Sheet-metal job shops cut brackets, panels and covers from full-size steel, stainless and aluminium sheets. They need an open, single-table fiber laser cutting machine that one operator can load from the front or from one long side, by hand or with a hoist.

The machine stands indoors, in a guarded laser area that the customer provides. Sparks, molten slag and metal dust fall through the cut all day. The fumes must be drawn off, and the slag must come out at the front without disturbing the sheet. An emergency stop within the operator's reach must cut drives, laser and gas. Chiller and blower are the customer's.

The maker is a machine builder with its own sheet-metal, welding, machining, finishing and electrical shops. Its suppliers offer castings, forgings, extrusions, mouldings, printed parts, springs, electronics and motion components.

| Subject | Target or limit |
|---|---|
| Volume | 300 a year |
| Sheet, reached over its whole area | 3000 × 1500 mm |
| Sheet load | 600 kg |
| Laser power | 1.5 kW |
| Both horizontal axes | 80 m/min, 1 g |
| Cutting head | 3.5 kg, vertical travel at least 100 mm |
| Repeatability | 0.05 mm |
| Height of the sheet | 650 to 900 mm |
| Floor, with controls and operator's station, doors shut | 5.5 × 4.8 m |
| Overall height | 2.0 m |
| Mass | 3600 kg |
| Mains | 380 V, 50 Hz, three-phase, 32 A |
| Cutting gas | oxygen 10 bar, nitrogen 24 bar |
| Extraction hose | 200 mm |

# The design

**The sheet stays, the head travels**

A 600 kg sheet at 1 g needs 5.9 kN before its table is counted. A table that carries a 3000 mm sheet under a fixed bridge also sweeps 6 m of floor, and the brief allows 5.5 m. So the sheet lies still. A gantry runs along it, a carriage crosses the gantry, and a short slide lifts the head. I estimate 192 kg for the gantry, 48 kg for the carriage and 9 kg for slide and head.

**A bed that is welded, then milled**

The bed is S235 tube: side beams of 200 × 200 × 10 over sills of 200 × 150 × 10, with posts and ties between. Cast iron would damp better. With 25 mm walls in the same four long members it adds about 1.1 t, which takes the machine past 3600 kg.

Welding pulls the frame out of line, so the whole bed is stress-relieved first. Only then are the rail and rack seats cut, in one setting on a portal mill. Each seat strip is 15 mm thick under the rail, with a 4 mm shoulder to align it.

**A light bridge on two racks**

The beam is a 6061 extrusion, 240 mm wide, with three cells and 8 mm outer walls under a 12 mm roof. It weighs about 70 kg. The same section in steel weighs about 205 kg, and at 1.33 m/s the gantry, with some 56 kg for spinning parts, would bring ½ × 440 × 1.33² = 390 J to end buffers that take 284 J in half their length.

Aluminium sags little: 560 N at mid-span gives 560 × 1830³ / (48 × 69 000 × 28 × 10⁶) = 0.04 mm, counting the box without its rail lands, and the height control follows that. The beam's sideways give at 1 g is still to be worked out. Both X rails and the rack lie on top, so one bellows on either side of the carriage covers them.

The beam stands on two A356 feet. Milling one from solid would start from a 72 kg block. At 600 a year they are sand cast with 1.5° draft and a cored tower, and only the working faces are milled.

One Y motor on one side would be cheaper to wire. But that side's blocks are 346 mm apart and the rails 1830 mm, so any give there shows five times larger at the far rail. Each side therefore has its own rack, pinion and servo, and homes on its own switch to square the gantry.

**Force on each axis**

- **Y.** Each motor gives 7.2 Nm × 5 / 0.0318 m × 0.93 = 1050 N, and three times that at peak. With the carriage at one end, that side moves about 148 kg, plus some 28 kg for spinning parts: 176 × 9.81 = 1.7 kN against 3.15 kN. The reducer must pass 108 Nm at peak. With the mass centre taken 0.35 m above the rack, a size 25 block sees about 2 kN, a small part of its dynamic rating of at least 26 kN.
- **X.** The load is 57 × 9.81 = 560 N plus the rotor. The motor gives 700 N, and 2100 N at peak.
- **Z.** Lifting 9 kg at 1 g takes 177 N. A 1.3 Nm motor on a 10 mm lead gives 720 N. The ball screw would run back under the head's weight, so this motor has a brake.

At 80 m/min the Y and X motors turn 1333 / 200 × 5 × 60 = 2000 rpm, which is their rated speed. I count on no reserve above it.

**A table that can be burnt away**

Fifty-five toothed slats of 3 mm steel drop into slots in five combs. They lift out by hand when worn. Sheet and slats load the second comb from each side most, with about 1.8 kN. Over the 980 mm between supports, its 8 × 35 mm section below the slots sees 44 MPa, against a yield of 235 MPa. Ball units along the edges carry a sheet while it is rolled in.

**Where beam, slag and smoke go**

The spent beam would cut into the duct and cross members below. Roofs of 4 mm steel cover them, at 37° over the duct and 56° over the cross members, and shed slag into funnels.

Smoke enters through six notches in the lower edges of the duct's roof. Each is 300 mm long and 17 mm high, together some 30 000 mm², about the area of the outlet's 194 mm bore. Dampers that follow the head would pull harder at the cut, but they would hang in slag. I leave them out and accept shared suction. The air flow that then holds the smoke down at every cut has to be tested, and the customer's blower sized for it.

Six pans on rollers catch the slag, three hooked in a train on each side. A train rolls out 488 mm to a stop. The front pan's first rollers are lifted over that stop, and the pan is drawn on until its rear rollers are clear of the strips that hold them down. Then its hooks lift off the next pan, which is drawn forward in turn, so the front needs no room for a three-metre drawer. Filled to its grip slots, a pan holds some 30 litres of slag, or 60 kg taken at 2 kg a litre. A wheeled lift table must carry it over the stop and off its hooks.

**Cables, fiber and controls**

Three closed chains follow the three axes. The fiber lies toward the outside of the X and Z chains' 185 mm bend, which gives it 200 mm. Servo drives, computer and 1.5 kW source stand in a separate cabinet on castors, away from heat and dust. A steel floor conduit joins it to the bed. The screen and keyboard hang on an arm that swings 60°.

A safety relay drops two contactors in series, the laser's interlock, the focus driver and the valve supply. One stop button is on the console and one on the cabinet. Both stand right of the bed, out of reach from the left, where sheets are rolled in. So a third stands on the left front corner, in series with them. On the skirt, an incoming sheet would cover it and the gantry's end would sweep over the hand. On the corner it keeps 138 mm from a sheet's edge, and the gantry's end stops 295 mm short of it. From the middle of the left side it is still 1.7 m off, and from the sheet's rear end 3.2 m.

**Covers and bought parts**

At 300 sets a year, covers are laser-cut and folded: 2 mm steel on the bed and mostly 2 mm aluminium on the gantry, where mass counts. The head hood's shaped face panel and side pads are printed in PA12, which saves moulds. Guides, racks, reducers, servos, ball screw, head, chains and bellows are bought.

**Building and servicing it**

The finished bed gets rails and racks, then the table. The feet go onto their blocks, and the dressed beam is lowered onto dowels and bolted. The carriage and Z unit follow, then the three drives. Each motor plate has slots with 2 mm of travel either way and two push screws to set the tooth mesh. Chains, covers, console and cabinet come last.

A pump oils all guide blocks, the ball nut and a felt wheel at each pinion. The rear Y block sits beside the pinion, so that drive must be lifted to change it.

**Check against the brief**

- **Volume:** the processes are chosen for 300 a year. The shop's output is to be tested.
- **Reach:** met, 3000 × 1500 mm. The nozzle travels 120 mm, from 1 mm above the slats.
- **Loading:** not shown for one operator with 600 kg. Even with the gantry fully back, the head hood overhangs the sheet by 97 mm, so a hoisted sheet must be slipped in under it. How has to be worked out before release.
- **Sheet load:** the combs carry it by calculation. The rest of the load path and a dropped sheet are to be tested.
- **Laser power:** met, 1.5 kW.
- **Speed and 1 g:** met on motor speed and force. The path at full speed is to be tested.
- **Head mass:** met, 3.5 kg.
- **Repeatability:** not shown. The encoders sit on the motors and don't see play in the racks. The teeth are drawn with 0.3 mm of it on reversal, against 0.05 mm allowed. The push screws must close the mesh, and the reducers need a limit on their own play. Then it is to be tested.
- **Sheet height:** met, 772 mm.
- **Floor:** met, 4.88 × 4.27 m with the console swung forward.
- **Height:** met, 1780 mm over the Z chain at the top of its stroke.
- **Mass:** estimated at 3.0 to 3.2 t, to be weighed.
- **Mains:** 13.5 kW averages 21 A a phase. The phases are loaded unequally, so this is to be tested.
- **Cutting gas:** regulators, valves and manifold are rated 30 bar. Hoses and fittings are to be pressure-tested.
- **Extraction:** hose size met, with a 200 mm spigot. Whether the smoke is held down at every cut is to be tested.
- **Slag removal:** from the front with the sheet in place. Handling a full pan over the stop is to be tested.
- **Emergency stop:** missed along most of the left side, where the nearest button is up to 3.2 m off. Otherwise provided as described, to be tested.

The weakest spot is a full-speed overrun. With the carriage at one side, that side's buffer takes about ½ × 176 × 1.33² = 156 J. It absorbs 142 J in half its length, so it squeezes further, and the front bellows then have less than 8 mm left before they go solid. The wear roofs are welded in, so a burnt one must be cut out. They must be made to bolt on, unless a burn test shows that they last.

Five steps come next, none of them in the model below yet. All hold up its release:

1. Work out a stop for the rest of the left side, such as one that the operator carries.
2. Try a full pan on a lift table.
3. Measure the smoke at the table's corners.
4. Find a Y buffer that takes 156 J within 30 mm.
5. Work out how one operator slips a hoisted 600 kg sheet in under the head hood.

design.py (build123d, millimetres) builds the pieces and their assembly, and ends with product, the parts list, where each made piece names the folder of its shop programs. Its other words: bodies: what moves as one, the first standing still; joins: how the copies of a body hold; joints: a tree, each at 0 in the pose drawn; couples: gears, screws, belts and cables; cables: drawn only; order: each copy with the way it comes from, and how far; show: about six seconds of the product at work; slings: cloth or cord fast to two bodies; carries: the load of its use; yearly: how many are made in a year; spec: the ratings, loads, sizes and flows of such a product; drives: what moves each axis; tools: tool points with their payload. Part 1 of 6:

FILE: design.py
"""Open single-table fiber laser cutter, 3000 x 1500, with its swing-arm console and control cabinet.

x runs across the bed, y along it from the doors. Names that end in _Z are heights above the floor.
Gantry, carriage, console and cabinet each have a datum of their own on the floor.
"""
import math
from contextlib import contextmanager
from functools import cache

from build123d import *


# ---- Strokes and pose
Y_RANGE, X_RANGE, Z_RANGE, FOCUS_RANGE = (-325, 2675), (-1350, 150), (-70, 50), (-12, 12)
GANTRY_Y, CARRIAGE_X, NOZZLE_Z = 910, 600, 843

# ---- Sheet and screws
SHEET, LEAD_IN, LONG_BEND = 2, 0.5, 8  # LONG_BEND: outer radius of folds over two metres
PITCH = {3: 0.5, 4: 0.7, 5: 0.8, 6: 1, 8: 1.25, 10: 1.5, 12: 1.75, 24: 3}
CLEAR = {3: 3.4, 4: 4.5, 5: 5.5, 6: 6.6, 8: 9, 10: 11, 12: 13.5}
COUNTERBORE = {4: 8, 5: 10, 6: 11, 8: 14}
CAP_HEAD = {3: (5.5, 2.5), 4: (7, 3), 5: (8.5, 4), 6: (10, 5), 8: (13, 6), 10: (16, 8)}  # across, key
BUTTON_HEAD = {4: (7.6, 2.2, 2.5), 5: (9.5, 2.75, 3), 6: (10.5, 3.3, 4), 8: (14, 4.4, 5)}  # across, high, key
NUT = {6: (10, 3), 16: (22, 5), 22: (27, 4), 24: (36, 12), 32: (40, 5)}  # flats, high
LOCKNUT = {5: (8, 4.7, 6.2), 6: (10, 5.2, 7), 10: (16, 8.4, 11.4)}  # flats, high, high with the insert
CLINCH_HOLE, CLINCH_BODY = {4: 5.4, 5: 6.4}, {4: 7.9, 5: 8.7}
SMALL_BUSH, LARGE_BUSH, STUD_FLANGE, EARTH_RING, EARTH_TAIL = 18, 30, 0.8, 1, 18
DOWEL, SMALL_DOWEL, DOWEL_IN = (12, 20), (8, 20), 10
WIDE_CLEAR, WIDE_WASHER = {5: 11, 8: 14}, {5: (5.3, 20, 1.5), 8: (8.4, 23, 4)}  # 3 of play all round, where a screw joins two weldments


def grid(us, vs):
    return [(u, v) for u in us for v in vs]


def pair(half, middle=0):
    return (middle - half, middle + half)


def row(count, pitch, middle=0):
    return [middle + (k - (count - 1) / 2) * pitch for k in range(count)]


def square(circle, u=0, v=0):
    """Four holes on the diagonals of a bolt circle."""
    return grid(pair(circle / 8 ** 0.5, u), pair(circle / 8 ** 0.5, v))


# ---- Welded bed
BED_Y, BED_Z, SIDE_X = (70, 4440), (160, 685), 960
SIDE_TUBE, SILL_TUBE, POST_TUBE, TIE_TUBE, BOSS_TUBE = (200, 200, 10), (200, 150, 10), (150, 150, 8), (150, 100, 8), (50, 50, 6)
BED_IN, BED_OUT = pair(SIDE_TUBE[0] / 2, SIDE_X)
POST_Z = (BED_Z[0] + SILL_TUBE[1], BED_Z[1] - SIDE_TUBE[1])
TABLE_Y, BAY, REAR_TIE_Y, TIE_Z = 1815, 980, 4165, 215
CROSS_Y, BAY_Y = row(4, BAY, TABLE_Y), row(3, BAY, TABLE_Y)
END_PLATE, FOOT_PLATE = 8, (100, 140, 25)
RIDGE, RIDGE_HIGH, DUCT_SLOPE, CROSS_SLOPE, RIDGE_NOTCH, TABLE_SEAT = 4, 85, 37, 56, (300, 28), (100, 40)
EAVE_Z = BED_Z[1] - RIDGE_HIGH
DUCT, DUCT_WALL, DUCT_PORT, SPIGOT = 240, 4, (120, 60), (200, 3, 1200)
DUCT_LENGTH, DUCT_Z, DUCT_SEAM = 3 * BAY + POST_TUBE[0], EAVE_Z - DUCT / 2, -50
SPIGOT_Y = TABLE_Y + DUCT_LENGTH / 2 + DUCT_WALL
FUNNEL_X, FUNNEL_WIDE, FUNNEL_LONG = (BED_IN + DUCT / 2) / 2, BED_IN - DUCT / 2, BAY - POST_TUBE[0]
FUNNEL_Z, FUNNEL_DROP, FUNNEL_WALL = 550, 150, 3
DRAWER_WIDE, DRAWER_LONG, DRAWER_Z, ROLLER, TRACK, TRACK_Y = 500, 1020, (276, 385), (50, 18), (40, 60, 5), (40, 3360)
DRAWER_Y, KEEPER, KEEPER_Y, OUT_STOP = row(3, DRAWER_LONG, 1650), (20, 5), (150, TRACK_Y[1]), 15
GRIP_SLOT, GRIP_UP, GRIP_BAR, HOOK, HOOK_LONG, HOOK_X = (120, 30), 22, (160, 12, 3), (15, 15, 2), 50, pair(150)
TRACK_Z = TIE_Z + TIE_TUBE[1] / 2
ROLLER_HOLES = grid((-60, 450), [TRACK_Z + TRACK[2] + ROLLER[0] / 2])  # from a pan's middle
DRAWER_STOP = (12, 40, 36)
BOSS_Y, BOSS_Z = 170, (250, 585)
BOSS_HOLES = grid(pair(30, BOSS_Y), BOSS_Z)
GAS_PLATE, BED_EARTH, TABLE_EARTH = 6, (755, 560), (700, 715)
GAS_Y, GAS_X, REGULATOR, VALVE, TEE = REAR_TIE_Y + TIE_TUBE[0] / 2 + GAS_PLATE, (350, 780), (50, 60, 110), (44, 30, 70), (30, 150, 30)
GAS_Z = pair(60, 420)
REGULATORS, VALVES, TEES = grid([470], GAS_Z), grid([600], GAS_Z), [(720, 420)]
GAS_INLETS, GAS_INLET_Y, GAS_BRACKET, GAS_BRACKET_X = grid([390], GAS_Z), 4492, 4, (355, 420)
LEVELLING = grid(pair(1000), (345, 1825, 3310, 4165))

# ---- Table
TABLE_TUBE, TABLE_X, TABLE_SIDE_Y = (80, 60, 5), 807, (232, 4240)
TABLE_Z, TABLE_IN, TABLE_LONG = BED_Z[1] + TABLE_TUBE[1], TABLE_X - TABLE_TUBE[0] / 2, 3006
TABLE_END_Y = (*pair((TABLE_LONG + TABLE_TUBE[0]) / 2, TABLE_Y), 4200)
SLATS, SLAT_PITCH, SLAT, SLAT_Z, SLAT_TEETH, SLAT_TOOTH = 55, 55, 3, (705, 772), 38, (40, 18)
COMB, COMB_X, COMB_SLOT_Z = 8, row(5, 345), 720
BAR, BAR_Z, BAR_Y = 12, (700, 764), [k * SLAT_PITCH for k in (-18.5, -6.5, 6.5, 18.5)]
LUG, BALL_PAD = (50, 60, 12), (40, 100, 15)
LUG_X = TABLE_IN - LUG[0] / 2
SIDE_BALL_Y, FRONT_BALL_X, FRONT_BALL_Y, BALL_HOLES = row(6, 550, 1915), row(5, 350), 275, pair(28)
SHEET_STOP_Y, SHEET_STOP_HOLES = (740, 1400), pair(18)
DECK_Y = (3322, 4236)
DECK_HOLES = grid(row(3, 700), (TABLE_END_Y[1] + 20, TABLE_END_Y[2] + 20))

# ---- Bed covers
FLANK_X, SKIRT_LIP_X, SKIRT_Y, SKIRT_Z, SKIRT_R = 1160, 1090, (252, 4498), (210, 770), 35
SKIRT_BRACKET_Y, SKIRT_SCREW_X, SKIRT_SCREW_Z, SKIRT_BRACKET = row(5, 950, 2420), 1138, 750, 4
SKIRT_PORT, SKIRT_PORT_D = (3050, 420), 60
REAR_LID_Y, REAR_HOLES, STANDOFF = 4200, grid(pair(SIDE_X), BOSS_Z), 50
LID_FOOT, LID_FOOT_X = 40, pair(740)
FRONT_X, FRONT_Z, FRONT_DEEP, FRONT_R, NOSE_R, SEAM_Z, CHEEK_Y = 808, (160, 788), 250, 45, 25, 744, 228
CORNER_Z, CORNER_R, CORNER_Y, CORNER_CREASE_X, CORNER_SWEEP = (140, 772), 40, (20, 250), 908, 11
LEFT_STOP_AT = (-1095, 150)  # on top of the left corner, outside the bellows
VENT, VENT_X, VENT_Z, CORNER_HOLES = (78, 9), 1035, row(7, 24, 286), grid((840, 860, 895, 915), [225])
STRIP, STRIP_EDGE, STRIP_X, STRIP_Z, STRIP_HOLES = (66, 492, 15), 10, 847, 456, row(3, 200)
DOOR_DEEP, DOOR_GAP, JAMB_Y, PIVOT, LATCH_IN = 20, 2, (26, 30), 10, 46
DOOR_HINGE_Z, DOOR_LATCH_Z, LATCH_HOLES = (290, 660), 488, (-45, -85)
PERF_D, PERF_PITCH, PERF_COLUMNS, PERF_ROWS, PERF_X, PERF_Z = 10, 32, 22, 7, 400, 276
TRAY_X, TRAY_Y, TRAY_RIM, TRAY_ARM_Y, TRAY_ARM = (1165, 1380), (520, 4450), 42, row(4, 1180, 2480), 5

# ---- Tracks and rack drives, the same for Y and X; across from the rail's middle, up from its seat
GUIDE_25 = dict(rail=(23, 22), block=(48, 84, 40), under=5.5, screw=6, sunk=(7, 11, 9), holes=35, deep=8, nipple=(8, 30))  # HGH25CA
GUIDE_15 = dict(rail=(15, 15), block=(34, 61, 28), under=4.3, screw=4, sunk=(4.5, 7.5, 5.3), holes=26, deep=5, nipple=(5, 20))  # HGH15CA
RAIL_PITCH, Y_RAIL, X_RAIL, Z_RAIL = 60, (3700, 62), (1840, 31), (300, 5)  # length, screws
RACK, RACK_BACK, RACK_LAND, RACK_PITCH, Y_RACK, X_RACK = 24, 27, 12, 125, (3500, 28), (1750, 14)
MODULE, TEETH, FEED, BACKLASH, REDUCTION = 2, 30, 200, 0.15, 5  # FEED: mm a turn of the pinion
PINION_R = FEED / math.tau
HELIX = math.acos(MODULE * TEETH / 2 / PINION_R)
FLANK = math.atan(math.tan(math.radians(20)) / math.cos(HELIX))
PINION_OUT = RACK_BACK + RACK - MODULE + PINION_R
SEAT, SEAT_WIDE, SEAT_LONG, SHOULDER, LANE = 15, 80, 1860, 4, 80
BLOCK_TOP, CARRIER, MOTOR_PLATE, MESH_PLAY = GUIDE_25["block"][2], 22, (120, 190, 16), 2
PLATE_HOLES, PUSH_BAR, PUSH_X, PUSH_HOLES, PUSH_SCREWS = grid(pair(45), pair(78)), (16, 100, 16), 72, pair(38), pair(18)
REDUCER_PILOT, REDUCER_CIRCLE, REDUCER_TOP, REDUCER_SHAFT, PINION_WAY = 90, 108, 146, 32, 76
PINION_FACE, PINION_HUB, KEY, PINION_WASHER = (-49, -25), (50, 4), (10, 8, 40), (40, 4)
SERVO_130 = dict(side=130, pilot=110, circle=145, screw=8, flange=12, shaft=(22, 55))
SERVO_60 = dict(side=60, pilot=50, circle=70, screw=5, flange=7, shaft=(14, 30))
Y_SERVO, X_SERVO, Z_SERVO, SOCKET_D, SOCKET_BACK = 168, 148, 160, 17, (66, 16)  # sockets: power, encoder; from the motor's tail
# A buffer takes 142 J in half its length. The gantry meets two; the bellows have room for the whole squeeze.
STRIKER, STAND, BUFFER, BUFFER_PLATE, OVERRUN = (40, 30, 34), (40, 70, 50), (40, 30, 60), 5, 6
TRIP = 3  # a limit switch trips this far past the stroke, before the buffer is met
GUARD, GUARD_X = (3, 45), 1037
STRIKER_HOLES, STAND_HOLES, STAND_DOWEL, SWITCH_HOLES, BUFFER_UP = pair(12), (35, 57), [(0, 15)], grid(pair(5), [15]), 35
Y_RAIL_X, Y_SEAT_Z, X_RAIL_Y, X_SEAT_Z = 915, BED_Z[1] + SEAT, 65, 1098

# ---- Central lubrication: the pump feeds four distributors, and they every block, the ball nut and a felt wheel at each pinion
DISTRIBUTOR, BEAM_DISTRIBUTOR, CARRIAGE_DISTRIBUTOR, SLIDE_DISTRIBUTOR = (20, 40, 16), (925, 1005), (-65, 128), (0, 1250)
OIL_WAY, FOOT_OIL_WAYS, CARRIAGE_OIL_WAYS = 12, [(-90, 200), (100, 330)], [(0, -X_RAIL_Y), (0, 112)]
FELT, FELT_BORE, FELT_STUD, FELT_FACE = 30, 8, 16, [-z - CARRIER for z in PINION_FACE[::-1]]
FELT_OUT = PINION_R + MODULE + FELT / 2 - 0.3  # the teeth press into it

# ---- Gantry; y from the middle between the X rails
FOOT_X, FOOT_WIDE, FOOT_Y, FOOT_LONG, DRAFT = 965, 224, 144, 618, 1.5
FOOT_Z = (Y_SEAT_Z + BLOCK_TOP, Y_SEAT_Z + BLOCK_TOP + CARRIER, 933)
RAMP, TOWER_Y, FOOT_POCKET, FOOT_WALL = ((-72, FOOT_Z[1]), (16, 840)), (13, 152), (116, 788), 14
RAMP_HOLES = grid(pair(70), (50, 87))  # up the slope
FOOT_HOLLOW = (pair(FOOT_WIDE / 2 - FOOT_WALL), (TOWER_Y[0] + FOOT_WALL, TOWER_Y[1] - FOOT_WALL))
Y_BLOCKS, Y_STRIKER, Y_DRIVE = (-106, 240), 289, 260  # the rear block runs beside the pinion, close to the tower
TRACK_MIDDLE = GANTRY_Y + FOOT_Y + sum(Y_RANGE) / 2
Y_REACH = (Y_RANGE[1] - Y_RANGE[0]) / 2 + Y_STRIKER
APRON, APRON_HOLES = 130, grid(pair(95), [85])
APRON_Y = pair(FOOT_LONG / 2 + 40, FOOT_Y)
BEAM_X, BEAM_Y, BEAM_Z, BEAM_WALL, BEAM_ROOF, BEAM_WEBS = 1200, (-96, 144), (932, X_SEAT_Z - SEAT), 8, 12, (-30, 65)
BEAM_BOLTS, BEAM_DOWELS = grid(pair(80), (36, 105)), [(-40, 105), (40, 36)]  # about a foot's middle
BEAM_END_HOLES, BEAM_END, BEAM_SEAT_X, BEAM_PORT = grid((-85, 133), (944, 1067)), 5, 840, (36, 990)
CASING_HOLES, TROUGH_HOLES, TROUGH_X, TROUGH_Y = grid(row(5, 400), [-58]), grid(row(6, 340), [1045]), pair(900), 322
HOOD_X, HOOD_Y, HOOD_Z, HOOD_R, HOOD_NOTCH, HOOD_CREASE_X = (905, 1257), (-113, 410), (880, 1172), 20, (1052, 1108), 927
HOOD_PORT, PORT, LEAD_PORT_D, LOOP_SLOT = (1175, 1115), (116, 66), 12, (170, 116)
HOOD_SLOT = (2 * (HOOD_PORT[0] - HOOD_X[0]) + PORT[0], PORT[1])  # about the hood's inner edge
CAP_X, CAP_Y, CAP_Z, CAP_STRIP, CAP_STRIP_EDGE, CAP_STRIP_HOLES = 1310, (-95, 408), (908, 1140), (28, 196, 15), 8, pair(70)
CLEAT, CLEAT_HOLES = (28, 420), row(3, 180)
BEACON, BEACON_AT, BEACON_HOLES, BEACON_PORT = (70, 90), (1165, 55), pair(20), (1165, 135)
PUMP, JUNCTION, SERVICE_AT, BEAM_EARTH = (90, 60, 100), (80, 60, 40), (1145, 1005), (1082, 1040)  # on the beam's back
Y_BELLOWS, X_BELLOWS, PLEAT, BELLOWS_FRAME = (224, 70, 112), (196, 60, 64), 19, 4  # wide, high, folds; a fold runs from 2.3 to 31 long
Y_BELLOWS_Z, X_BELLOWS_Z = BED_Z[1] + 2, X_SEAT_Z + 2
Y_BELLOWS_HOLES, Y_BELLOWS_EARS, X_BELLOWS_HOLES = grid(pair(103), [712]), grid(pair(122), [712]), grid((112, 134), [1149])

# ---- Cable chains
CHAIN, CHAIN_ROOM, CHAIN_LINK, CHAIN_R, X_CHAIN_R, Z_CHAIN_R = (100, 50), (88, 40), 62, 200, 185, 185
ANCHOR, ANCHOR_HOLES = (150, 60, 3), grid(pair(65), pair(16))
Y_CHAIN_X, Y_LOOP, Y_CHAIN_FIXED = 1275, (950, 548), 2350
X_CHAIN_Y, X_CHAIN_FIXED, X_CHAIN_MOVING = 242, 330, -77
X_LOOP = (-200, 1295)
Z_LOOP, Z_CHAIN_FIXED, Z_CHAIN_MOVING = (-70, 1545), 1472, 1410
CHAIN_OUT, Z_CHAIN_OUT = CHAIN_R + CHAIN[1] / 2 + ANCHOR[2], CHAIN[1] / 2 + ANCHOR[2]
TRAY_Z, ARM_Z = pair(CHAIN_OUT, Y_LOOP[1])
TROUGH_Z = X_LOOP[1] - X_CHAIN_R - Z_CHAIN_OUT
MAST_Y, HANGER_Y = pair(Z_CHAIN_R, Z_LOOP[0] + Z_CHAIN_OUT)
MAST, HANGER_END = 6, 80
FIBER, FIBER_LANE, FIBER_R, FIBER_LOOP_Y = 8, (38.5, -15), 160, -30  # the fiber keeps R200 in the chains and R160 where it lies still
FIBER_X, FIBER_Z = X_CHAIN_MOVING + ANCHOR[1] / 2 + FIBER_R, X_LOOP[1] + X_CHAIN_R - FIBER_LANE[1]
ARM_Y, ARM = APRON_Y[1] - APRON_HOLES[0][1], (70, 10)
TRAY_HOLES = grid(pair(64, Y_CHAIN_X), [y + 30 for y in TRAY_ARM_Y])

# ---- Carriage and Z unit; x from the optical axis, y as on the gantry
CARRIAGE_HALF, CARRIAGE_Y, X_BLOCKS, X_STRIKER = 123, (-128, 150), pair(81), 105
CARRIAGE_Z = (X_SEAT_Z + BLOCK_TOP, X_SEAT_Z + BLOCK_TOP + CARRIER)
X_REACH = (X_RANGE[1] - X_RANGE[0]) / 2 + X_STRIKER
SADDLE_HALF, SADDLE_Y, SADDLE_Z, CHANNEL_HALF, CHANNEL_Y = 95, (-170, CARRIAGE_Y[0]), (960, 1326), 30, -148
GUSSET, GUSSET_X, GUSSET_Z, GUSSET_Y, SADDLE_GRIP = 12, pair(81), (1215, 1290), (-112, -65), 13
EDGE_HOLES, EDGE_DOWELS, Z_SHOULDER = grid((*pair(58), *pair(22)), [sum(CARRIAGE_Z) / 2]), grid(pair(40), [sum(CARRIAGE_Z) / 2]), 3
Z_RAIL_X, Z_RAIL_Z, Z_BLOCKS = pair(58), 1115, pair(45, 1120)
SCREW_Y, SCREW_LEAD, HOUSING, HOUSING_Z, HOUSING_HOLES, BEARING = -173, 10, (2 * CHANNEL_HALF - 0.04, 20, 24), (975, 1232), pair(23), (12, 28, 8)
FLOAT, NIP = 2, 0.3  # the foot bearing floats over its shoulder; the thrust pair stands proud, so that its cap clamps it
BEARING_Z = [z + HOUSING[2] - 2 * BEARING[2] + lift for z, lift in zip(HOUSING_Z, (FLOAT, NIP))]
CAP_CIRCLE, BEARING_CAP, SPACER, SPACER_BORE, Z_BUFFER = 38, 4, (17, 7), 12.2, (17, 30, 12)
NUT_Z, NUT_D, NUT_CIRCLE, NUT_FLANGE, COUPLING_Z = (1100, 1140), 28, 38, 10, (1286, 1321)
NUT_HOLES = grid(pair(20), pair(10, sum(NUT_Z) / 2))
Z_PLATE, Z_PLATE_HOLES, Z_PLATE_DOWELS = 12, grid(pair(55), (-139, -159)), grid(pair(42), [-149])
SLIDE_Y, SLIDE_Z = (-210, SADDLE_Y[0] - GUIDE_15["block"][2]), (950, 1215)
MAST_HOLES, FLAG_X, FLAG, FLAG_EDGE, SLIDE_EARTH = grid(pair(20), (1180, 1202)), 85.5, (35, 24, 8), 8, (58, 1200)
SWITCH_FREE = 27  # no steel but the flag comes nearer to a Z switch's axis (IEC 60947-5-2, not flush)
Z_SWITCH_X = Z_RAIL_X[1] + GUIDE_15["block"][0] / 2 + SWITCH_FREE
Z_SWITCH_Z = [z + end for z, end in zip(pair(FLAG[1] / 2 + TRIP, sum(Z_BLOCKS) / 2), Z_RANGE)]
FLAG_HOLES = grid([FLAG_X], pair(6, 1120))
HEAD_OUT, HEAD_HOLES, LENS_UP = 60, grid(pair(37.5), row(3, 25, 145.5)), 150  # the head's own sizes, up from the nozzle's tip
HEAD_HALF, HEAD_PLATE_Z, PREAMPLIFIER, PREAMPLIFIER_AT = 45, (114, 177), (24, 40, 24), (-85, 1120)
HEAD_DOWELS = grid(pair(34), [NOZZLE_Z + HEAD_PLATE_Z[1] + SMALL_DOWEL[0] / 2]) + [(HEAD_HALF + SMALL_DOWEL[0] / 2, NOZZLE_Z + 165)]  # the head's plate is pushed against three pins

# ---- Carriage covers
BOX_HALF, BOX_Y, BOX_Z, BOX_LEG_Y = 125, (-239, 322), (960, 1510), -132
BOX_HOLES, HATCH, BOX_LID, BOX_LID_HOLES = [(-113, 1149)], (pair(104), (-95, 88)), (pair(121), (-110, 87)), grid(pair(113), (-80, 60))
BOX_WEB, BOX_WEB_HOLES = 48, grid([-85], (990, 1310))
HEAD_HOOD_HALF, HEAD_HOOD_Y, HEAD_HOOD_Z, HEAD_FACE, HEAD_FACE_R, CHAIN_GAP = 150, (-347, -240), (950, 1555), 6, 5, 64
HEAD_HINGE, HEAD_HINGE_Z = (-156, -239.5), (990, 1381)
CATCH, CATCH_Y, CATCH_Z, CATCH_HOLES, CATCH_PLATE = (15, 30, 60), HEAD_HOOD_Y[1] - SHEET, (1250, 1450), grid([20], pair(20)), (36, 50)
PANEL_HALF, PANEL_Z, PANEL_DEEP, PANEL_HOLES, BEZEL_Z = 104, (1156, 1503), 18, grid(pair(85), (1215, 1435)), 1012
WINDOW = [(-100, 1155), (-100, 1125), (0, 1064, 12), (100, 1125), (100, 1155)]
PANEL_BEVELS = (30, 60)
PAD, PAD_STEP, PAD_AT, PAD_HOLES = (78, 344, 22), (6, 14), (-297, 1162), pair(140)

# ---- Console, from its swing axis
CONSOLE_AT, CONSOLE_TUBE, CONSOLE_ARM_X, CONSOLE_ARM_Z = (1215, 335), (70, 50, 5), (45, 270), 345
CONSOLE_POST_X, CONSOLE_POST_Z, SOCKET = 320, (395, 876), 35
WALL_HOLES, COUPLER_HOLES = grid(pair(42), pair(35, CONSOLE_ARM_Z)), grid(pair(50, CONSOLE_POST_X), pair(20))
SHELF_X, SHELF_Y, SHELF_Z, SHELF_BACK = (260, 675), (-135, 135), (882, 890), 32
SCREEN_RISER, POST_PORT_Z = (298, 85), 820  # the screen cable's way
STOP_BOX, STOP_BOX_AT, STOP_BOX_HOLES = (54, 46, 74), (342, 73), grid(pair(19), [0])
SCREEN, SCREEN_AT, SCREEN_TILT, VESA, STAND_WIDE = (262, 455, 35), (457, 55, 980), 20, 75, 135
STAND_SHEET, STAND_FOOT_HOLES, COUPLER_FLANGE = 6, grid(pair(50, SCREEN_AT[0]), (95, 119)), 6

# ---- Cabinet, from the middle of its front
CABINET_AT, CABINET_HALF, CABINET_DEEP, CABINET_Z, CABINET_R, TUB_R = (2622, 1035), 322, 925, (95, 1490), 90, 60
SIDE_PANEL_Z, FASCIA_HALF, FASCIA_Z, CROWN_HALF, CROWN_Z, CROWN_R = (238, 1352), 297, 130, 250, (1358, 1612), 100
CABINET_DOOR_Y, CABINET_DOOR_Z, CABINET_HINGE_Z, CABINET_LATCH_Z = -SHEET - JAMB_Y[0], (312, 1356), (560, 1200), 872
CROWN_Y = (CABINET_DOOR_Y, CABINET_DEEP + 12)
BUTTONS, PULL_AT = grid((135, 200), [1393]), (150, 856)
BUTTON_DEEP, BUTTON_NECK, CONTACT_BLOCK = 52, (20, 22), (40, 30, 39)
ISOLATOR, ISOLATOR_AT, ISOLATOR_HOLES, ISOLATOR_PLATE, ISOLATOR_SHAFT = (64, 64, 85), (170, 900), grid(pair(24), pair(24)), 3, (10, 40, 6)
CASTORS, RUNNER, FRAME_TUBE, FRAME_X = grid(pair(185), (70, 855)), (60, 12), (30, 30, 4), pair(255)
FASCIA_HOLES, BACK_HOLES = grid(pair(170), (330, 1342)), grid(pair(295), row(3, 485, 785))
LID_HOLES = grid(pair(228), (130, 780))
SOURCE, SOURCE_Y, SOURCE_HOLES = (448, 600, 147), 400, grid(pair(185), pair(312))
FANS, FAN_HOLES, CABINET_PORT, MAINS_AT = grid(pair(110), [1220]), 105, (-160, 275), (170, 560)
AIR_INLETS, ENTRY, ENTRY_HOLES = grid(pair(110), [720]), (160, 96, 17), grid(pair(70), pair(38))
CONDUIT_WALL, CONDUIT_R, CONDUIT_END, CONDUIT_NECK = 3, 260, (1440, 2900, 420), 10  # from the cabinet over the floor to the chain tray
CONDUIT_HOLES = grid(pair(72, CONDUIT_END[1]), [345])
SHELL_EARTH, PLATE_EARTH, SIDE_EARTH, DOOR_EARTH = (0, 560), (-150, 630), (295, 640), (80, 520)
WATER_PORTS = grid(row(4, 50, 125), [360])
PLATE_Y, PLATE_HALF, PLATE_Z, PLATE = 300, 270, (440, 1350), 3
PLATE_SCREWS, PLATE_GAP, PLATE_TAB, PLATE_TAB_HOLES = grid(FRAME_X, (PLATE_Y + 25, PLATE_Y + 50)), 4, (30, 4, 48), grid(FRAME_X, [1322])
SIDE_PLAY = 1.5  # on either side of a side panel's front flange
DRIVE, FILTER, HEIGHT_BOX, COMPUTER = (80, 170, 180), (60, 130, 70), (90, 130, 50), (300, 240, 110)
DRIVES, FILTER_AT, HEIGHT_BOX_AT, COMPUTER_AT = grid(row(4, 105), [790]), (180, 1050), (70, 1050), (0, 1105)
DIN_Z, DIN_LONG, DIN_HOLES, WIREWAY_Z = (1285, 520), 460, pair(222), (1180, 930)
BOARD, BOARD_AT, BOARD_HOLES, BOARD_LIFT = (160, 100, 1.6), (-110, 1050), grid(row(3, 75), pair(45)), 10
BOARD_TERMINALS = dict(zip(("signals", "brake", "N2 valve", "Y front", "Y rear", "O2 valve", "N2 regulator", "O2 regulator"), grid((-52, -28, -14, 14, 30, 45, 61), [-42]) + [(61, 42)]))
BOARD_TERMINALS.update({"supply": (-55, 42), "Y left": (-15, 42), "motion card": (28, 40)})

ADD, CUT, KEEP = Mode.ADD, Mode.SUBTRACT, Mode.INTERSECT
WAY = {"+x": (1, 0, 0), "-x": (-1, 0, 0), "+y": (0, 1, 0), "-y": (0, -1, 0), "+z": (0, 0, 1), "-z": (0, 0, -1)}
RIGHT_OF = {"+x": "+y", "-x": "-y", "+y": "-x", "-y": "+x", "+z": "+x", "-z": "+x"}


# ======== Features. Each works on the open BuildPart. Sketches across x are in (y, z), across y in (x, z), across z in (x, y).
def on(way, level, spots):
    """Places on a face that looks this way."""
    return [Location(Plane({"x": (level, u, v), "y": (u, level, v), "z": (u, v, level)}[way[1]], WAY[RIGHT_OF[way]], WAY[way])) for u, v in spots]


def outline(corners):
    """A sketch through corners (u, v) or (u, v, radius)."""
    with BuildSketch() as sketch:
        Polygon(*[c[:2] for c in corners], align=None)
        for u, v, radius in [c for c in corners if len(c) == 3 and c[2]]:
            fillet(sketch.vertices().sort_by_distance((u, v, 0))[0], radius)
    return sketch.sketch


def rect(us, vs, radius=0):
    return [(us[0], vs[0], radius), (us[1], vs[0], radius), (us[1], vs[1], radius), (us[0], vs[1], radius)]


def window(at, size, radius=0):
    return rect(pair(size[0] / 2, at[0]), pair(size[1] / 2, at[1]), radius)


def octagon(us, vs, corner):
    (a, b), (c, d) = us, vs
    return [(a + corner, c), (b - corner, c), (b, c + corner), (b, d - corner), (b - corner, d), (a + corner, d), (a, d - corner), (a, c + corner)]


def prism(axis, span, corners, mode=ADD):
    plane = {"x": Plane.YZ.offset(span[0]), "y": Plane.XZ.offset(-span[0]), "z": Plane.XY.offset(span[0])}[axis]
    extrude(plane * outline(corners), span[1] - span[0], dir=WAY["+" + axis], mode=mode)


def block(xs, ys, zs, mode=ADD):
    prism("z", zs, rect(xs, ys), mode)


def rod(axis, span, across, spots=((0, 0),), mode=ADD):
    with Locations(*on("+" + axis, span[0], spots)):
        Cylinder(across / 2, span[1] - span[0], align=(Align.CENTER, Align.CENTER, Align.MIN), mode=mode)


def turned(corners, mode=ADD):
    """A profile of (radius, z) revolved about z."""
    revolve(Plane.XZ * outline(corners), Axis.Z, mode=mode)


def hexagon(span, flats, mode=ADD):
    prism("z", span, [(flats / 3 ** 0.5 * math.cos(k * math.pi / 3), flats / 3 ** 0.5 * math.sin(k * math.pi / 3)) for k in range(6)], mode)


def tube(axis, span, section):
    wide, high, wall = section
    prism(axis, span, window((0, 0), (wide, high), 2 * wall))
    prism(axis, span, window((0, 0), (wide - 2 * wall, high - 2 * wall), wall), CUT)


def folded(axis, span, path, thick=SHEET):
    """Bent sheet. The path is one face, with the metal on its left; a third number is a bend's outer radius (else two thicknesses)."""
    spots = [Vector(*c[:2]) for c in path]
    lefts = [Vector(0, 0, 1).cross(b - a).normalized() for a, b in zip(spots, spots[1:])]
    near, far = [], []
    for corner, spot, before, after in zip(path, spots, lefts[:1] + lefts, lefts + lefts[-1:]):
        outer, turn = corner[2] if len(corner) == 3 else 2 * thick, before.cross(after).Z
        radii = (0, 0) if abs(turn) < 1e-6 else (outer, outer - thick) if turn > 0 else (outer - thick, outer)
        back = spot + (before + after) * (thick / (1 + before.dot(after)))
        near.append((spot.X, spot.Y, radii[0]))
        far.append((back.X, back.Y, radii[1]))
    prism(axis, span, near + far[::-1])


def holes(places, across, deep):
    with Locations(*places):
        Cylinder(across / 2, deep, align=(Align.CENTER, Align.CENTER, Align.MAX), mode=CUT)


def tapped(places, size, deep):
    """Blind threads, drilled three pitches deeper. A thread right through is a hole of its own size."""
    holes(places, size, deep)
    holes(places, round(size - PITCH[size], 1), deep + 3 * PITCH[size])


def reamed(places, across, deep):
    """Blind H7 holes for dowels, drilled deeper for the machine reamer's lead."""
    holes(places, across, deep)
    holes(places, across - 0.3, deep + 4)


def counterbored(places, size, sunk, through):
    holes(places, CLEAR[size], through)
    holes(places, COUNTERBORE[size], sunk)


def other_hand(part):
    with BuildPart() as p:
        add(part)
        mirror(about=Plane.YZ, mode=Mode.REPLACE)
    return p.part


def within(frames, places):
    return [frame * place for frame in frames for place in places]


def ears(size, spots=((0, 0),)):
    """The two screw places of boxed units, above and below each."""
    return [(u, w) for u, v in spots for w in pair(size[1] / 2 + 10, v)]


def block_holes(guide, spots):
    return [hole for u, v in spots for hole in grid(pair(guide["holes"] / 2, u), pair(guide["holes"] / 2, v))]


def track_ends(reach):
    """Buffer stands, then limit switches, at both ends of a track whose striker goes this far."""
    turns = [Pos(LANE, 0, -SEAT) * Rot(Z=angle) for angle in (180, 0)]
    return within(turns, [Pos(0, reach + STRIKER[1] / 2 + OVERRUN + BUFFER[2])]), within(turns, [Pos(0, reach + STRIKER[1] / 2 + TRIP) * Rot(Z=180)])


# ======== Datums. A track's x points from the rail to the pinion, its y along the rail.
GANTRY, CARRIAGE = Pos(0, GANTRY_Y), Pos(CARRIAGE_X, GANTRY_Y)
CONSOLE, CABINET = Pos(*CONSOLE_AT), Pos(*CABINET_AT)
Y_TRACKS = [Pos(-Y_RAIL_X, TRACK_MIDDLE, Y_SEAT_Z) * Rot(Z=180), Pos(Y_RAIL_X, TRACK_MIDDLE, Y_SEAT_Z)]
X_TRACKS = [Pos(0, y, X_SEAT_Z) * Rot(Z=90) for y in pair(X_RAIL_Y)]
Y_STANDS, Y_SWITCHES = track_ends(Y_REACH)
X_STANDS, X_SWITCHES = (within(X_TRACKS[:1], places) for places in track_ends(X_REACH))
Z_SWITCHES = [place * Rot(Z=90) for place in on("-y", SADDLE_Y[0], grid([Z_SWITCH_X], Z_SWITCH_Z))]
SWITCH_PORTS = grid([Y_RAIL_X + LANE + 27], pair(Y_REACH - 60, TRACK_MIDDLE))
SWITCH_DROP = (SIDE_X + 50, SKIRT_PORT[0])
SCREEN_BACK = Pos(*SCREEN_AT) * Rot(X=90 - SCREEN_TILT) * Pos(0, SCREEN[1] / 2, -SCREEN[2])


# ======== Bed
def make_side_beam(switches):
    """The right one carries both Y limit switches, the left one the datum switch that squares the gantry. Their leads run inside."""
    track = Pos(Y_RAIL_X - SIDE_X, TRACK_MIDDLE, SIDE_TUBE[1] / 2 + SEAT)
    with BuildPart() as p:
        tube("y", BED_Y, SIDE_TUBE)
        holes(within(within([track], Y_STANDS), on("+z", 0, grid([0], STAND_HOLES))), 8, SIDE_TUBE[2])
        holes(within(within([track], Y_STANDS), on("+z", 0, STAND_DOWEL)), DOWEL[0], SIDE_TUBE[2])
        holes(within(within([track], Y_SWITCHES[:switches]), on("+z", 0, SWITCH_HOLES)), 3, SIDE_TUBE[2])
        holes(on("+z", SIDE_TUBE[1] / 2, [(x - SIDE_X, y) for x, y in SWITCH_PORTS[:switches]]), SMALL_BUSH, SIDE_TUBE[2])
        holes(on("-z", -SIDE_TUBE[1] / 2, [(SWITCH_DROP[0] - SIDE_X, SWITCH_DROP[1])]), SMALL_BUSH, SIDE_TUBE[2])
    return p.part


def make_right_side_beam():
    return make_side_beam(switches=2)


def make_left_side_beam():
    return other_hand(make_side_beam(switches=1))


def make_right_sill():
    with BuildPart() as p:
        tube("y", BED_Y, SILL_TUBE)
        holes(on("-z", -SILL_TUBE[1] / 2, [(x - SIDE_X, y) for x, y in LEVELLING if x > 0]), 25, SILL_TUBE[2])  # room for the studs
    return p.part


def make_left_sill():
    return other_hand(make_right_sill())


def make_post():
    with BuildPart() as p:
        tube("z", (0, POST_Z[1] - POST_Z[0]), POST_TUBE)
        holes(on("-y", -POST_TUBE[1] / 2, [(0, 40)]), 7, POST_TUBE[2])  # vent
    return p.part


def make_tie():
    with BuildPart() as p:
        tube("x", pair(BED_IN), TIE_TUBE)
        holes(on("-z", -TIE_TUBE[1] / 2, [(0, 0)]), 7, TIE_TUBE[2])  # vent
    return p.part


def make_cross_member():
    with BuildPart() as p:
        tube("x", pair(FUNNEL_WIDE / 2), TIE_TUBE)
        holes(on("-z", -TIE_TUBE[1] / 2, [(0, 0)]), 7, TIE_TUBE[2])  # vent
    return p.part


def make_table_seat():
    with BuildPart() as p:
        block((0, TABLE_SEAT[0]), pair(TABLE_SEAT[1] / 2), (0, RIDGE_HIGH))
        tapped(on("+z", RIDGE_HIGH, [(LUG[0] / 2, 0)]), 8, 18)
    return p.part


def ridge_underside(slope):
    """Half its width and its height."""
    apex = RIDGE_HIGH - 2 * RIDGE + RIDGE / math.cos(math.radians(slope))
    return apex / math.tan(math.radians(slope)), apex


def make_duct_ridge():
    """A wear roof that takes the spent beam and sheds slag into the funnels. Its six notches add up to the outlet, so that all bays draw alike."""
    eave, apex = ridge_underside(DUCT_SLOPE)
    with BuildPart() as p:
        folded("y", pair(DUCT_LENGTH / 2), [(-eave, 0), (0, apex), (eave, 0)], RIDGE)
        with Locations(*[Rot(Z=turn) * Pos(eave, y) * Rot(Y=DUCT_SLOPE) for turn, y in grid((0, 180), row(3, BAY))]):
            Box(2 * RIDGE_NOTCH[1], RIDGE_NOTCH[0], 4 * RIDGE, mode=CUT)
    return p.part


def make_cross_ridge():
    """A cross member's wear roof, mitred to the duct's. The combs bear on its crest."""
    (eave, apex), slope = ridge_underside(CROSS_SLOPE), math.radians(CROSS_SLOPE)
    leg = (eave - RIDGE * math.sin(slope)) / math.cos(slope)
    with BuildPart() as p:
        folded("x", (14, TABLE_IN - LUG[0]), [(-eave, 0), (0, apex), (eave, 0)], RIDGE)
        for side in (-1, 1):
            flank = Plane((0, side * eave, 0), WAY["+x"], (0, side * math.sin(slope), math.cos(slope)))
            extrude(flank * outline([(14, 0), (DUCT / 2, 0), (14, side * (2 - leg))]), 2 * RIDGE, both=True, mode=CUT)
    return p.part


def make_bed_end_plate():
    """Closes both tubes, anchors a bellows and carries the rear cover."""
    (ear, level), neck = Y_BELLOWS_EARS[1], Y_BELLOWS[0] / 2 + 2
    half = [(ear + 10, BED_Z[0] - 8, 6), (ear + 10, level + 12, 6), (neck, Y_BELLOWS_Z + Y_BELLOWS[1], 6)]
    with BuildPart() as p:
        prism("y", pair(END_PLATE / 2), half + [(-x, z, r) for x, z, r in half[::-1]])
        holes(on("+y", END_PLATE / 2, Y_BELLOWS_EARS), 4, END_PLATE)
        holes(on("+y", END_PLATE / 2, grid([SIDE_X - FOOT_X], BOSS_Z)), 6, END_PLATE)
    return p.part


def make_foot_plate():
    with BuildPart() as p:
        with BuildSketch():
            RectangleRounded(*FOOT_PLATE[:2], 10)
        extrude(amount=-FOOT_PLATE[2])
        holes([Pos()], 24, FOOT_PLATE[2])
    return p.part


@cache
def make_rail_seat_a():
    """Half a track: a land and a shoulder for the rail, a higher land for the rack."""
    edge, shoulder = RACK_BACK + RACK, -GUIDE_25["rail"][0] / 2
    with BuildPart() as p:
        prism("y", (0, SEAT_LONG), [(edge - SEAT_WIDE, -SEAT), (edge, -SEAT), (edge, RACK_LAND), (RACK_BACK - 1, RACK_LAND), (RACK_BACK - 1, 0), (shoulder, 0), (shoulder, SHOULDER), (edge - SEAT_WIDE, SHOULDER)])
        holes(on("+z", 0, [(0, y) for y in row(Y_RAIL[1], RAIL_PITCH) if y > 0]), 6, SEAT)
        tapped(on("+z", RACK_LAND, [(RACK_BACK + 8, y) for y in row(Y_RACK[1], RACK_PITCH) if y > 0]), 6, 15)
    return p.part


def make_rail_seat_b():
    return other_hand(make_rail_seat_a())


def make_rack_guard():
    """A fence under the gantry foot: it keeps fingers from the pinion, and oil on the bed."""
    with BuildPart() as p:
        block((0, GUARD[0]), pair(Y_RAIL[0] / 2), (0, GUARD[1]))
    return p.part


def make_duct():
    half = DUCT / 2
    with BuildPart() as p:
        folded("y", pair(DUCT_LENGTH / 2), [(half, DUCT_SEAM), (half, half), (-half, half), (-half, DUCT_SEAM)], DUCT_WALL)
        with BuildSketch():
            with Locations(*[(0, y) for bay in row(3, BAY) for y in pair(90, bay)]):
                SlotOverall(*DUCT_PORT, rotation=90)  # under the ridge
        extrude(amount=DUCT, mode=CUT)
    return p.part


def make_duct_floor():
    half = DUCT / 2
    with BuildPart() as p:
        folded("y", pair(DUCT_LENGTH / 2), [(-half, DUCT_SEAM), (-half, -half), (half, -half), (half, DUCT_SEAM)], DUCT_WALL)
    return p.part


def make_duct_end():
    """Closes the duct and its ridge."""
    half, apex = DUCT / 2, DUCT / 2 + ridge_underside(DUCT_SLOPE)[1] + RIDGE / math.cos(math.radians(DUCT_SLOPE))
    eave = apex - half * math.tan(math.radians(DUCT_SLOPE))
    with BuildPart() as p:
        prism("y", (0, DUCT_WALL), [(-half, -half, 2 * DUCT_WALL), (half, -half, 2 * DUCT_WALL), (half, eave), (0, apex, 2 * RIDGE), (-half, eave)])
    return p.part


def make_duct_outlet():
    with BuildPart() as p:
        add(make_duct_end())
        rod("y", (0, DUCT_WALL), SPIGOT[0] - 2 * SPIGOT[1], mode=CUT)
    return p.part


def make_spigot():
    with BuildPart() as p:
        rod("y", (0, SPIGOT[2]), SPIGOT[0])  # for a 200 mm extraction hose
        rod("y", (0, SPIGOT[2]), SPIGOT[0] - 2 * SPIGOT[1], mode=CUT)
    return p.part


def funnel_plate(length):
    """A welding flange and a 45 degree slope, mitred to meet its neighbours."""
    half, run = length / 2 - 5, FUNNEL_DROP * 2 ** 0.5
    slope = Plane((FUNNEL_WALL, 0, FUNNEL_WALL * math.tan(math.pi / 8)), (1, 0, -1), (1, 0, 1))
    with BuildPart() as p:
        folded("y", pair(half), [(0, 35), (0, 0), (FUNNEL_DROP, -FUNNEL_DROP)], FUNNEL_WALL)
        for side in (-1, 1):
            mitre = outline([(2.5, side * half), (2.5, side * length), (run + 2.5, side * length), (run + 2.5, side * (half - FUNNEL_DROP))])
            extrude(slope * mitre, 2 * FUNNEL_WALL, both=True, mode=CUT)
    return p.part


def make_funnel_side():
    return funnel_plate(FUNNEL_LONG)


def make_funnel_end():
    return funnel_plate(FUNNEL_WIDE)


def make_drawer_track():
    """The hole for the stop screw is at both ends, so that it serves either hand."""
    (leg, high, wall), half = TRACK, (TRACK_Y[1] - TRACK_Y[0]) / 2
    with BuildPart() as p:
        prism("y", pair(half), [(0, 0), (leg, 0), (leg, wall), (wall, wall), (wall, high), (0, high)])
        holes(on("+z", wall, grid([OUT_STOP], pair(half - OUT_STOP))), CLEAR[10], wall)
    return p.part


def make_track_keeper():
    """Lies over the rollers, so that a pan can't tip."""
    with BuildPart() as p:
        block((0, KEEPER[0]), pair((KEEPER_Y[1] - KEEPER_Y[0]) / 2), (0, KEEPER[1]))
    return p.part


def make_drawer_stop():
    with BuildPart() as p:
        Box(*DRAWER_STOP, align=(Align.CENTER, Align.MIN, Align.MIN))
    return p.part


def make_cover_boss():
    with BuildPart() as p:
        tube("y", pair(50), BOSS_TUBE)
        holes(on("-x", -BOSS_TUBE[0] / 2, {(y - BOSS_Y, 0) for y, z in BOSS_HOLES}), 6, BOSS_TUBE[2])
    return p.part


def make_skirt_bracket():
    top, low = SKIRT_LIP_X - SKIRT_BRACKET - BED_OUT, SKIRT_Z[0] - SKIRT_BRACKET
    with BuildPart() as p:
        folded("y", pair(35), [(top, SKIRT_SCREW_Z + 12), (top, 690), (0, 640), (0, low), (FLANK_X - BED_OUT - 8, low)], SKIRT_BRACKET)
        holes(on("-x", top, [(0, SKIRT_SCREW_Z)]) + on("-z", low, [(SKIRT_SCREW_X - BED_OUT, 0)]), WIDE_CLEAR[5], SKIRT_BRACKET)
    return p.part


def make_tray_arm():
    """Reaches under the skirt; the step leaves the skirt room to come off."""
    top, step = TRAY_Z - SHEET, FLANK_X + 38
    with BuildPart() as p:
        prism("y", (0, TRAY_ARM), [(BED_OUT, 165), (step + 60, 165), (TRAY_X[1], top - 40), (step, top - 40), (step, 203, 6), (BED_OUT + 50, 203, 6), (BED_OUT + 20, 288), (BED_OUT, 288)])
        folded("x", (step, TRAY_X[1]), [(45, top), (0, top), (0, top - 40)], TRAY_ARM)
        holes(on("+z", top, {(x, TRAY_HOLES[0][1] - TRAY_ARM_Y[0]) for x, y in TRAY_HOLES}), 5, TRAY_ARM)
    return p.part


def make_console_boss():
    face = FLANK_X - SHEET - SIDE_X - POST_TUBE[0] / 2
    with BuildPart() as p:
        prism("x", (face - 10, face), window((0, CONSOLE_ARM_Z + 10), (120, 120), 6))
        holes(on("+x", face, WALL_HOLES), 8, 10)
        holes(on("+x", face, [(0, CONSOLE_ARM_Z)]), 30, 10)
    return p.part


def make_console_web():
    with BuildPart() as p:
        block((0, FLANK_X - SHEET - 10 - SIDE_X - POST_TUBE[0] / 2), pair(4), (0, 95))
    return p.part


def make_gas_plate():
    with BuildPart() as p:
        prism("y", (-GAS_PLATE, 0), rect(GAS_X, (200, 650), 8))
        holes(on("+y", 0, ears(REGULATOR, REGULATORS) + ears(VALVE, VALVES) + ears(TEE, TEES) + [BED_EARTH]), 5, GAS_PLATE)
    return p.part


def make_gas_bracket():
    """Carries the gas inlets, so that nothing ties the rear cover."""
    with BuildPart() as p:
        folded("z", (GAS_Z[0] - 30, GAS_Z[1] + 30), [(GAS_BRACKET_X[1], GAS_INLET_Y), (GAS_BRACKET_X[0], GAS_INLET_Y), (GAS_BRACKET_X[0], GAS_Y)], GAS_BRACKET)
        holes(on("+y", GAS_INLET_Y, GAS_INLETS), 16.5, GAS_BRACKET)
    return p.part


def make_drawer():
    """One pan under each funnel. The three of a side are hooked to a train, and each is lifted out as it comes to the stop."""
    half = DRAWER_WIDE / 2
    with BuildPart() as p:
        folded("y", pair(DRAWER_LONG / 2 - SHEET), [(-half, DRAWER_Z[1]), (-half, DRAWER_Z[0], LONG_BEND), (half, DRAWER_Z[0], LONG_BEND), (half, DRAWER_Z[1])])
        holes(on("+x", half, ROLLER_HOLES), 10.5, DRAWER_WIDE)
    return p.part


def make_drawer_end():
    with BuildPart() as p:
        with BuildSketch(Plane.XZ):
            RectangleRounded(DRAWER_WIDE, DRAWER_Z[1] - DRAWER_Z[0], LONG_BEND)
            with Locations((0, GRIP_UP)):
                SlotOverall(*GRIP_SLOT, mode=CUT)
        extrude(amount=SHEET / 2, both=True)
    return p.part


def make_drawer_grip():
    with BuildPart() as p:
        prism("x", pair(GRIP_BAR[0] / 2), window((0, 0), (GRIP_BAR[1], GRIP_BAR[1]), GRIP_BAR[2]))
    return p.part


def make_drawer_hook():
    """A length of channel over a pan's rear wall; it drops over the next pan's front wall."""
    wide, high, wall = HOOK
    with BuildPart() as p:
        block(pair(HOOK_LONG / 2), pair(wide / 2), (0, high))
        block(pair(HOOK_LONG / 2), pair(wide / 2 - wall), (wall, high), CUT)
    return p.part


# ======== Table
def make_left_table_side():
    with BuildPart() as p:
        tube("y", TABLE_SIDE_Y, TABLE_TUBE)
        holes(on("+z", TABLE_TUBE[1] / 2, [(0, y + v) for y in SIDE_BALL_Y for v in BALL_HOLES]), 5, TABLE_TUBE[2])
    return p.part


def make_right_table_side():
    with BuildPart() as p:
        add(make_left_table_side())
        holes(on("+z", TABLE_TUBE[1] / 2, [(0, y + v) for y in SHEET_STOP_Y for v in SHEET_STOP_HOLES]), 5, TABLE_TUBE[2])
    return p.part


def table_end(spots):
    with BuildPart() as p:
        tube("x", pair(TABLE_IN), TABLE_TUBE)
        holes(on("+z", TABLE_TUBE[1] / 2, spots), 5, TABLE_TUBE[2])
    return p.part


def make_table_front():
    return table_end([(x + u, FRONT_BALL_Y - TABLE_END_Y[0]) for x in FRONT_BALL_X for u in BALL_HOLES])


def make_deck_bearer():
    return table_end([(x, y - TABLE_END_Y[1]) for x, y in DECK_HOLES[::2]])


def make_comb():
    with BuildPart() as p:
        with BuildSketch(Plane.YZ):
            Rectangle(TABLE_LONG, TABLE_TUBE[1], align=(Align.CENTER, Align.MIN))
            for places, wide in ((row(SLATS, SLAT_PITCH), SLAT + 0.5), (BAR_Y, BAR + 0.3)):
                with Locations(*grid(places, [COMB_SLOT_Z - BED_Z[1]])):
                    Rectangle(wide, TABLE_TUBE[1], align=(Align.CENTER, Align.MIN), mode=CUT)
        extrude(amount=COMB / 2, both=True)
    return p.part


def comb_notches():
    """Slats and bars straddle the combs; their origin is where they rest."""
    with Locations(*grid(COMB_X, [0])):
        Box(COMB + 0.5, 2 * BAR, 50, align=(Align.CENTER, Align.CENTER, Align.MAX), mode=CUT)


def make_table_bar():
    with BuildPart() as p:
        block(pair(TABLE_IN), pair(BAR / 2), [z - COMB_SLOT_Z for z in BAR_Z])
        comb_notches()
    return p.part


def make_slat():
    (pitch, deep), (low, tip) = SLAT_TOOTH, [z - COMB_SLOT_Z for z in SLAT_Z]
    half = SLAT_TEETH * pitch / 2
    teeth = [corner for x in row(SLAT_TEETH, pitch) for corner in ((x - pitch / 2, tip - deep), (x - 1, tip), (x + 1, tip))]
    with BuildPart() as p:
        prism("y", pair(SLAT / 2), [(half, tip - deep), (half, low), (-half, low), *teeth])
        comb_notches()
    return p.part


def make_table_lug():
    with BuildPart() as p:
        Box(*LUG)
        Hole(WIDE_CLEAR[8] / 2)
    return p.part


def make_ball_pad():
    """Lifts a front ball 3 above the front hood."""
    with BuildPart() as p:
        Box(*BALL_PAD, align=(Align.CENTER, Align.CENTER, Align.MAX))
        holes(on("+z", 0, grid([0], BALL_HOLES)), CLEAR[5], BALL_PAD[2])
    return p.part


def make_sheet_stop():
    """Keeps a sheet that is rolled in off the bellows."""
    with BuildPart() as p:
        folded("y", pair(30), [(-30, 36), (-30, 0), (14, 0)], 3)
        holes(on("+z", 3, grid([0], SHEET_STOP_HOLES)), CLEAR[5], 3)
    return p.part


def make_deck():
    half, free = TABLE_IN - 2, (TABLE_END_Y[1] + 45, TABLE_END_Y[2] - 45)
    with BuildPart() as p:
        block(pair(half - 3 * SHEET), DECK_Y, (0, SHEET))
        folded("y", free, [(half, -30), (half, SHEET), (-half, SHEET), (-half, -30)])
        holes(on("+z", SHEET, DECK_HOLES), CLEAR[5], SHEET)
    return p.part

# ======== Bed covers
def skirt():
    low, top = SKIRT_Z
    with BuildPart() as p:
        folded("y", SKIRT_Y, [(FLANK_X - 33, low), (FLANK_X, low, LONG_BEND), (FLANK_X, top, SKIRT_R), (SKIRT_LIP_X, top, LONG_BEND), (SKIRT_LIP_X, top - 30)])
        holes(on("-x", SKIRT_LIP_X, grid(SKIRT_BRACKET_Y, [SKIRT_SCREW_Z])) + on("-z", low, grid([SKIRT_SCREW_X], SKIRT_BRACKET_Y)), CLINCH_HOLE[5], SHEET)
    return p.part


def make_left_skirt():
    return other_hand(skirt())


def make_right_skirt():
    with BuildPart() as p:
        add(skirt())
        holes(on("+x", FLANK_X, [(CONSOLE_AT[1] + y, z) for y, z in WALL_HOLES]), CLEAR[8], SHEET)
        holes(on("+x", FLANK_X, [(CONSOLE_AT[1], CONSOLE_ARM_Z)]), 30, SHEET)
        holes(on("+x", FLANK_X, [SKIRT_PORT]), SKIRT_PORT_D, SHEET)
    return p.part


def make_rear_panel():
    with BuildPart() as p:
        prism("y", (0, SHEET), [(-FLANK_X, SKIRT_Z[0], 4), (FLANK_X, SKIRT_Z[0], 4), (FLANK_X, SKIRT_Z[1], SKIRT_R), (-FLANK_X, SKIRT_Z[1], SKIRT_R)])
        holes(on("+y", SHEET, REAR_HOLES), CLEAR[6], SHEET)
        holes(on("+y", SHEET, [(0, DUCT_Z)]), SPIGOT[0] + 10, SHEET)  # it slips over the blower's spigot and the gas inlets
        holes(on("+y", SHEET, GAS_INLETS), 34, SHEET)
    return p.part


def make_rear_lid():
    """Its lip stands on the deck with two feet, which keep it off the bellows."""
    with BuildPart() as p:
        folded("x", pair(SKIRT_LIP_X - 1), [(SKIRT_Y[1] - REAR_LID_Y, 0), (0, 0), (0, -11)])
        for x in LID_FOOT_X:
            block(pair(LID_FOOT / 2, x), (0, SHEET), (TABLE_Z + SHEET - SKIRT_Z[1], -2 * SHEET))
    return p.part


def make_chain_tray():
    with BuildPart() as p:
        folded("y", TRAY_Y, [(TRAY_X[0], TRAY_RIM), (TRAY_X[0], -SHEET, LONG_BEND), (TRAY_X[1], -SHEET, LONG_BEND), (TRAY_X[1], TRAY_RIM)])
        holes(on("+z", 0, TRAY_HOLES), CLEAR[5], SHEET)
        holes(on("+x", TRAY_X[1], [(y, z - TRAY_Z) for y, z in CONDUIT_HOLES]), CLEAR[5], SHEET)
        holes(on("+z", 0, [(Y_CHAIN_X + u, Y_CHAIN_FIXED + v) for u, v in ANCHOR_HOLES]), CLEAR[5], SHEET)
    return p.part


def swept(x):
    """How far back the corner's front lies at x."""
    return CORNER_Y[0] + (x - CORNER_CREASE_X) * math.tan(math.radians(CORNER_SWEEP))


@cache
def make_right_corner_face():
    slant = Pos(VENT_X, swept(VENT_X)) * Rot(Z=CORNER_SWEEP) * Rot(X=90)
    with BuildPart() as p:
        folded("z", CORNER_Z, [(FRONT_X, CHEEK_Y), (FRONT_X, CORNER_Y[0]), (CORNER_CREASE_X, CORNER_Y[0]), (FLANK_X, swept(FLANK_X))])
        fillet([e for e in p.edges() if e.center().X > FLANK_X - 1 and e.length < 2 * SHEET], CORNER_R)
        with BuildSketch(Plane(slant)):
            with Locations(*grid([0], VENT_Z)):
                SlotOverall(*VENT)
        extrude(amount=-SHEET, mode=CUT)
        holes(on("-y", CORNER_Y[0], [(STRIP_X, STRIP_Z + v) for v in STRIP_HOLES]), CLEAR[4], SHEET)
        holes(on("-x", FRONT_X, BOSS_HOLES), CLEAR[6], SHEET)
    return p.part


def make_left_corner_face():
    return other_hand(make_right_corner_face())


def make_corner_wrap():
    """Top, flank and bottom of a corner cover; turned over it serves the other side. The left stop's holes face the floor on the right."""
    half, inner, behind = (CORNER_Z[1] - CORNER_Z[0]) / 2, FRONT_X + SHEET, SHEET / math.cos(math.radians(CORNER_SWEEP))
    edge = FLANK_X - 4
    with BuildPart() as p:
        folded("y", CORNER_Y, [(inner, -half), (FLANK_X, -half, CORNER_R), (FLANK_X, half, CORNER_R), (inner, half)])
        prism("z", pair(half), [(inner, CORNER_Y[1]), (inner, CORNER_Y[0] + behind, 3), (CORNER_CREASE_X, CORNER_Y[0] + behind), (edge - 4, swept(FLANK_X) + behind),
                                (FLANK_X + 1, swept(FLANK_X) + behind), (FLANK_X + 1, CORNER_Y[1])], KEEP)
        holes(on("+z", half, CORNER_HOLES), 6, 2 * half)
        holes(on("-z", -half, [(-LEFT_STOP_AT[0], LEFT_STOP_AT[1] + u) for u, v in STOP_BOX_HOLES]), CLEAR[4], SHEET)
        holes(on("-z", -half, [(-LEFT_STOP_AT[0], LEFT_STOP_AT[1])]), 20, SHEET)  # for the box's gland
    return p.part


def light_strip(size, radii, edge, screws):
    (a, b), (c, d) = pair(size[0] / 2), pair(size[1] / 2)
    with BuildPart() as p:
        prism("z", (0, size[2]), [(a, c, radii[0]), (b, c, radii[1]), (b, d, radii[1]), (a, d, radii[0])])
        fillet(p.edges().group_by(Axis.Z)[-1], edge)
        tapped(on("-z", 0, grid([0], screws)), 4, 9.5)
    return p.part


def make_front_strip():
    return light_strip(STRIP, (11, 34), STRIP_EDGE, STRIP_HOLES)


def make_front_hood():
    with BuildPart() as p:
        folded("x", pair(FRONT_X), [(FRONT_DEEP, TABLE_Z + 4), (FRONT_DEEP, FRONT_Z[1]), (0, FRONT_Z[1], NOSE_R), (0, SEAM_Z)])
    return p.part


def make_front_cheek():
    top, back, low = FRONT_Z[1] - SHEET, FRONT_DEEP - SHEET, FRONT_Z[0] + FRONT_R + 15
    with BuildPart() as p:
        prism("x", pair(SHEET / 2), [(JAMB_Y[1], low), (CHEEK_Y, low), (CHEEK_Y, TABLE_Z + 4), (back, TABLE_Z + 4), (back, top, SHEET), (SHEET, top, NOSE_R - SHEET), (SHEET, SEAM_Z), (JAMB_Y[1], SEAM_Z)])
        holes(on("+x", SHEET / 2, BOSS_HOLES), CLEAR[6], SHEET)
    return p.part


def make_front_pan():
    with BuildPart() as p:
        folded("y", (JAMB_Y[1], CHEEK_Y), [(-FRONT_X, FRONT_R + 15), (-FRONT_X, 0, FRONT_R), (FRONT_X, 0, FRONT_R), (FRONT_X, FRONT_R + 15)])
    return p.part


def make_door_frame():
    half = [(FRONT_X, FRONT_Z[0], FRONT_R), (FRONT_X, SEAM_Z, 0), (FRONT_X - SHEET, SEAM_Z, 0), (FRONT_X - SHEET, FRONT_Z[1] - SHEET, 0)]
    with BuildPart() as p:
        prism("y", JAMB_Y, half + [(-x, z, r) for x, z, r in half[::-1]])
        for side in (-1, 1):
            prism("y", JAMB_Y, rect((side * 20, side * (FRONT_X - 30)), (FRONT_Z[0] + 40, SEAM_Z - 30), 15), CUT)
        holes(on("-y", JAMB_Y[0], grid(pair(FRONT_X - PIVOT), [z - 10 for z in DOOR_HINGE_Z])), CLEAR[6], JAMB_Y[1] - JAMB_Y[0])
    return p.part
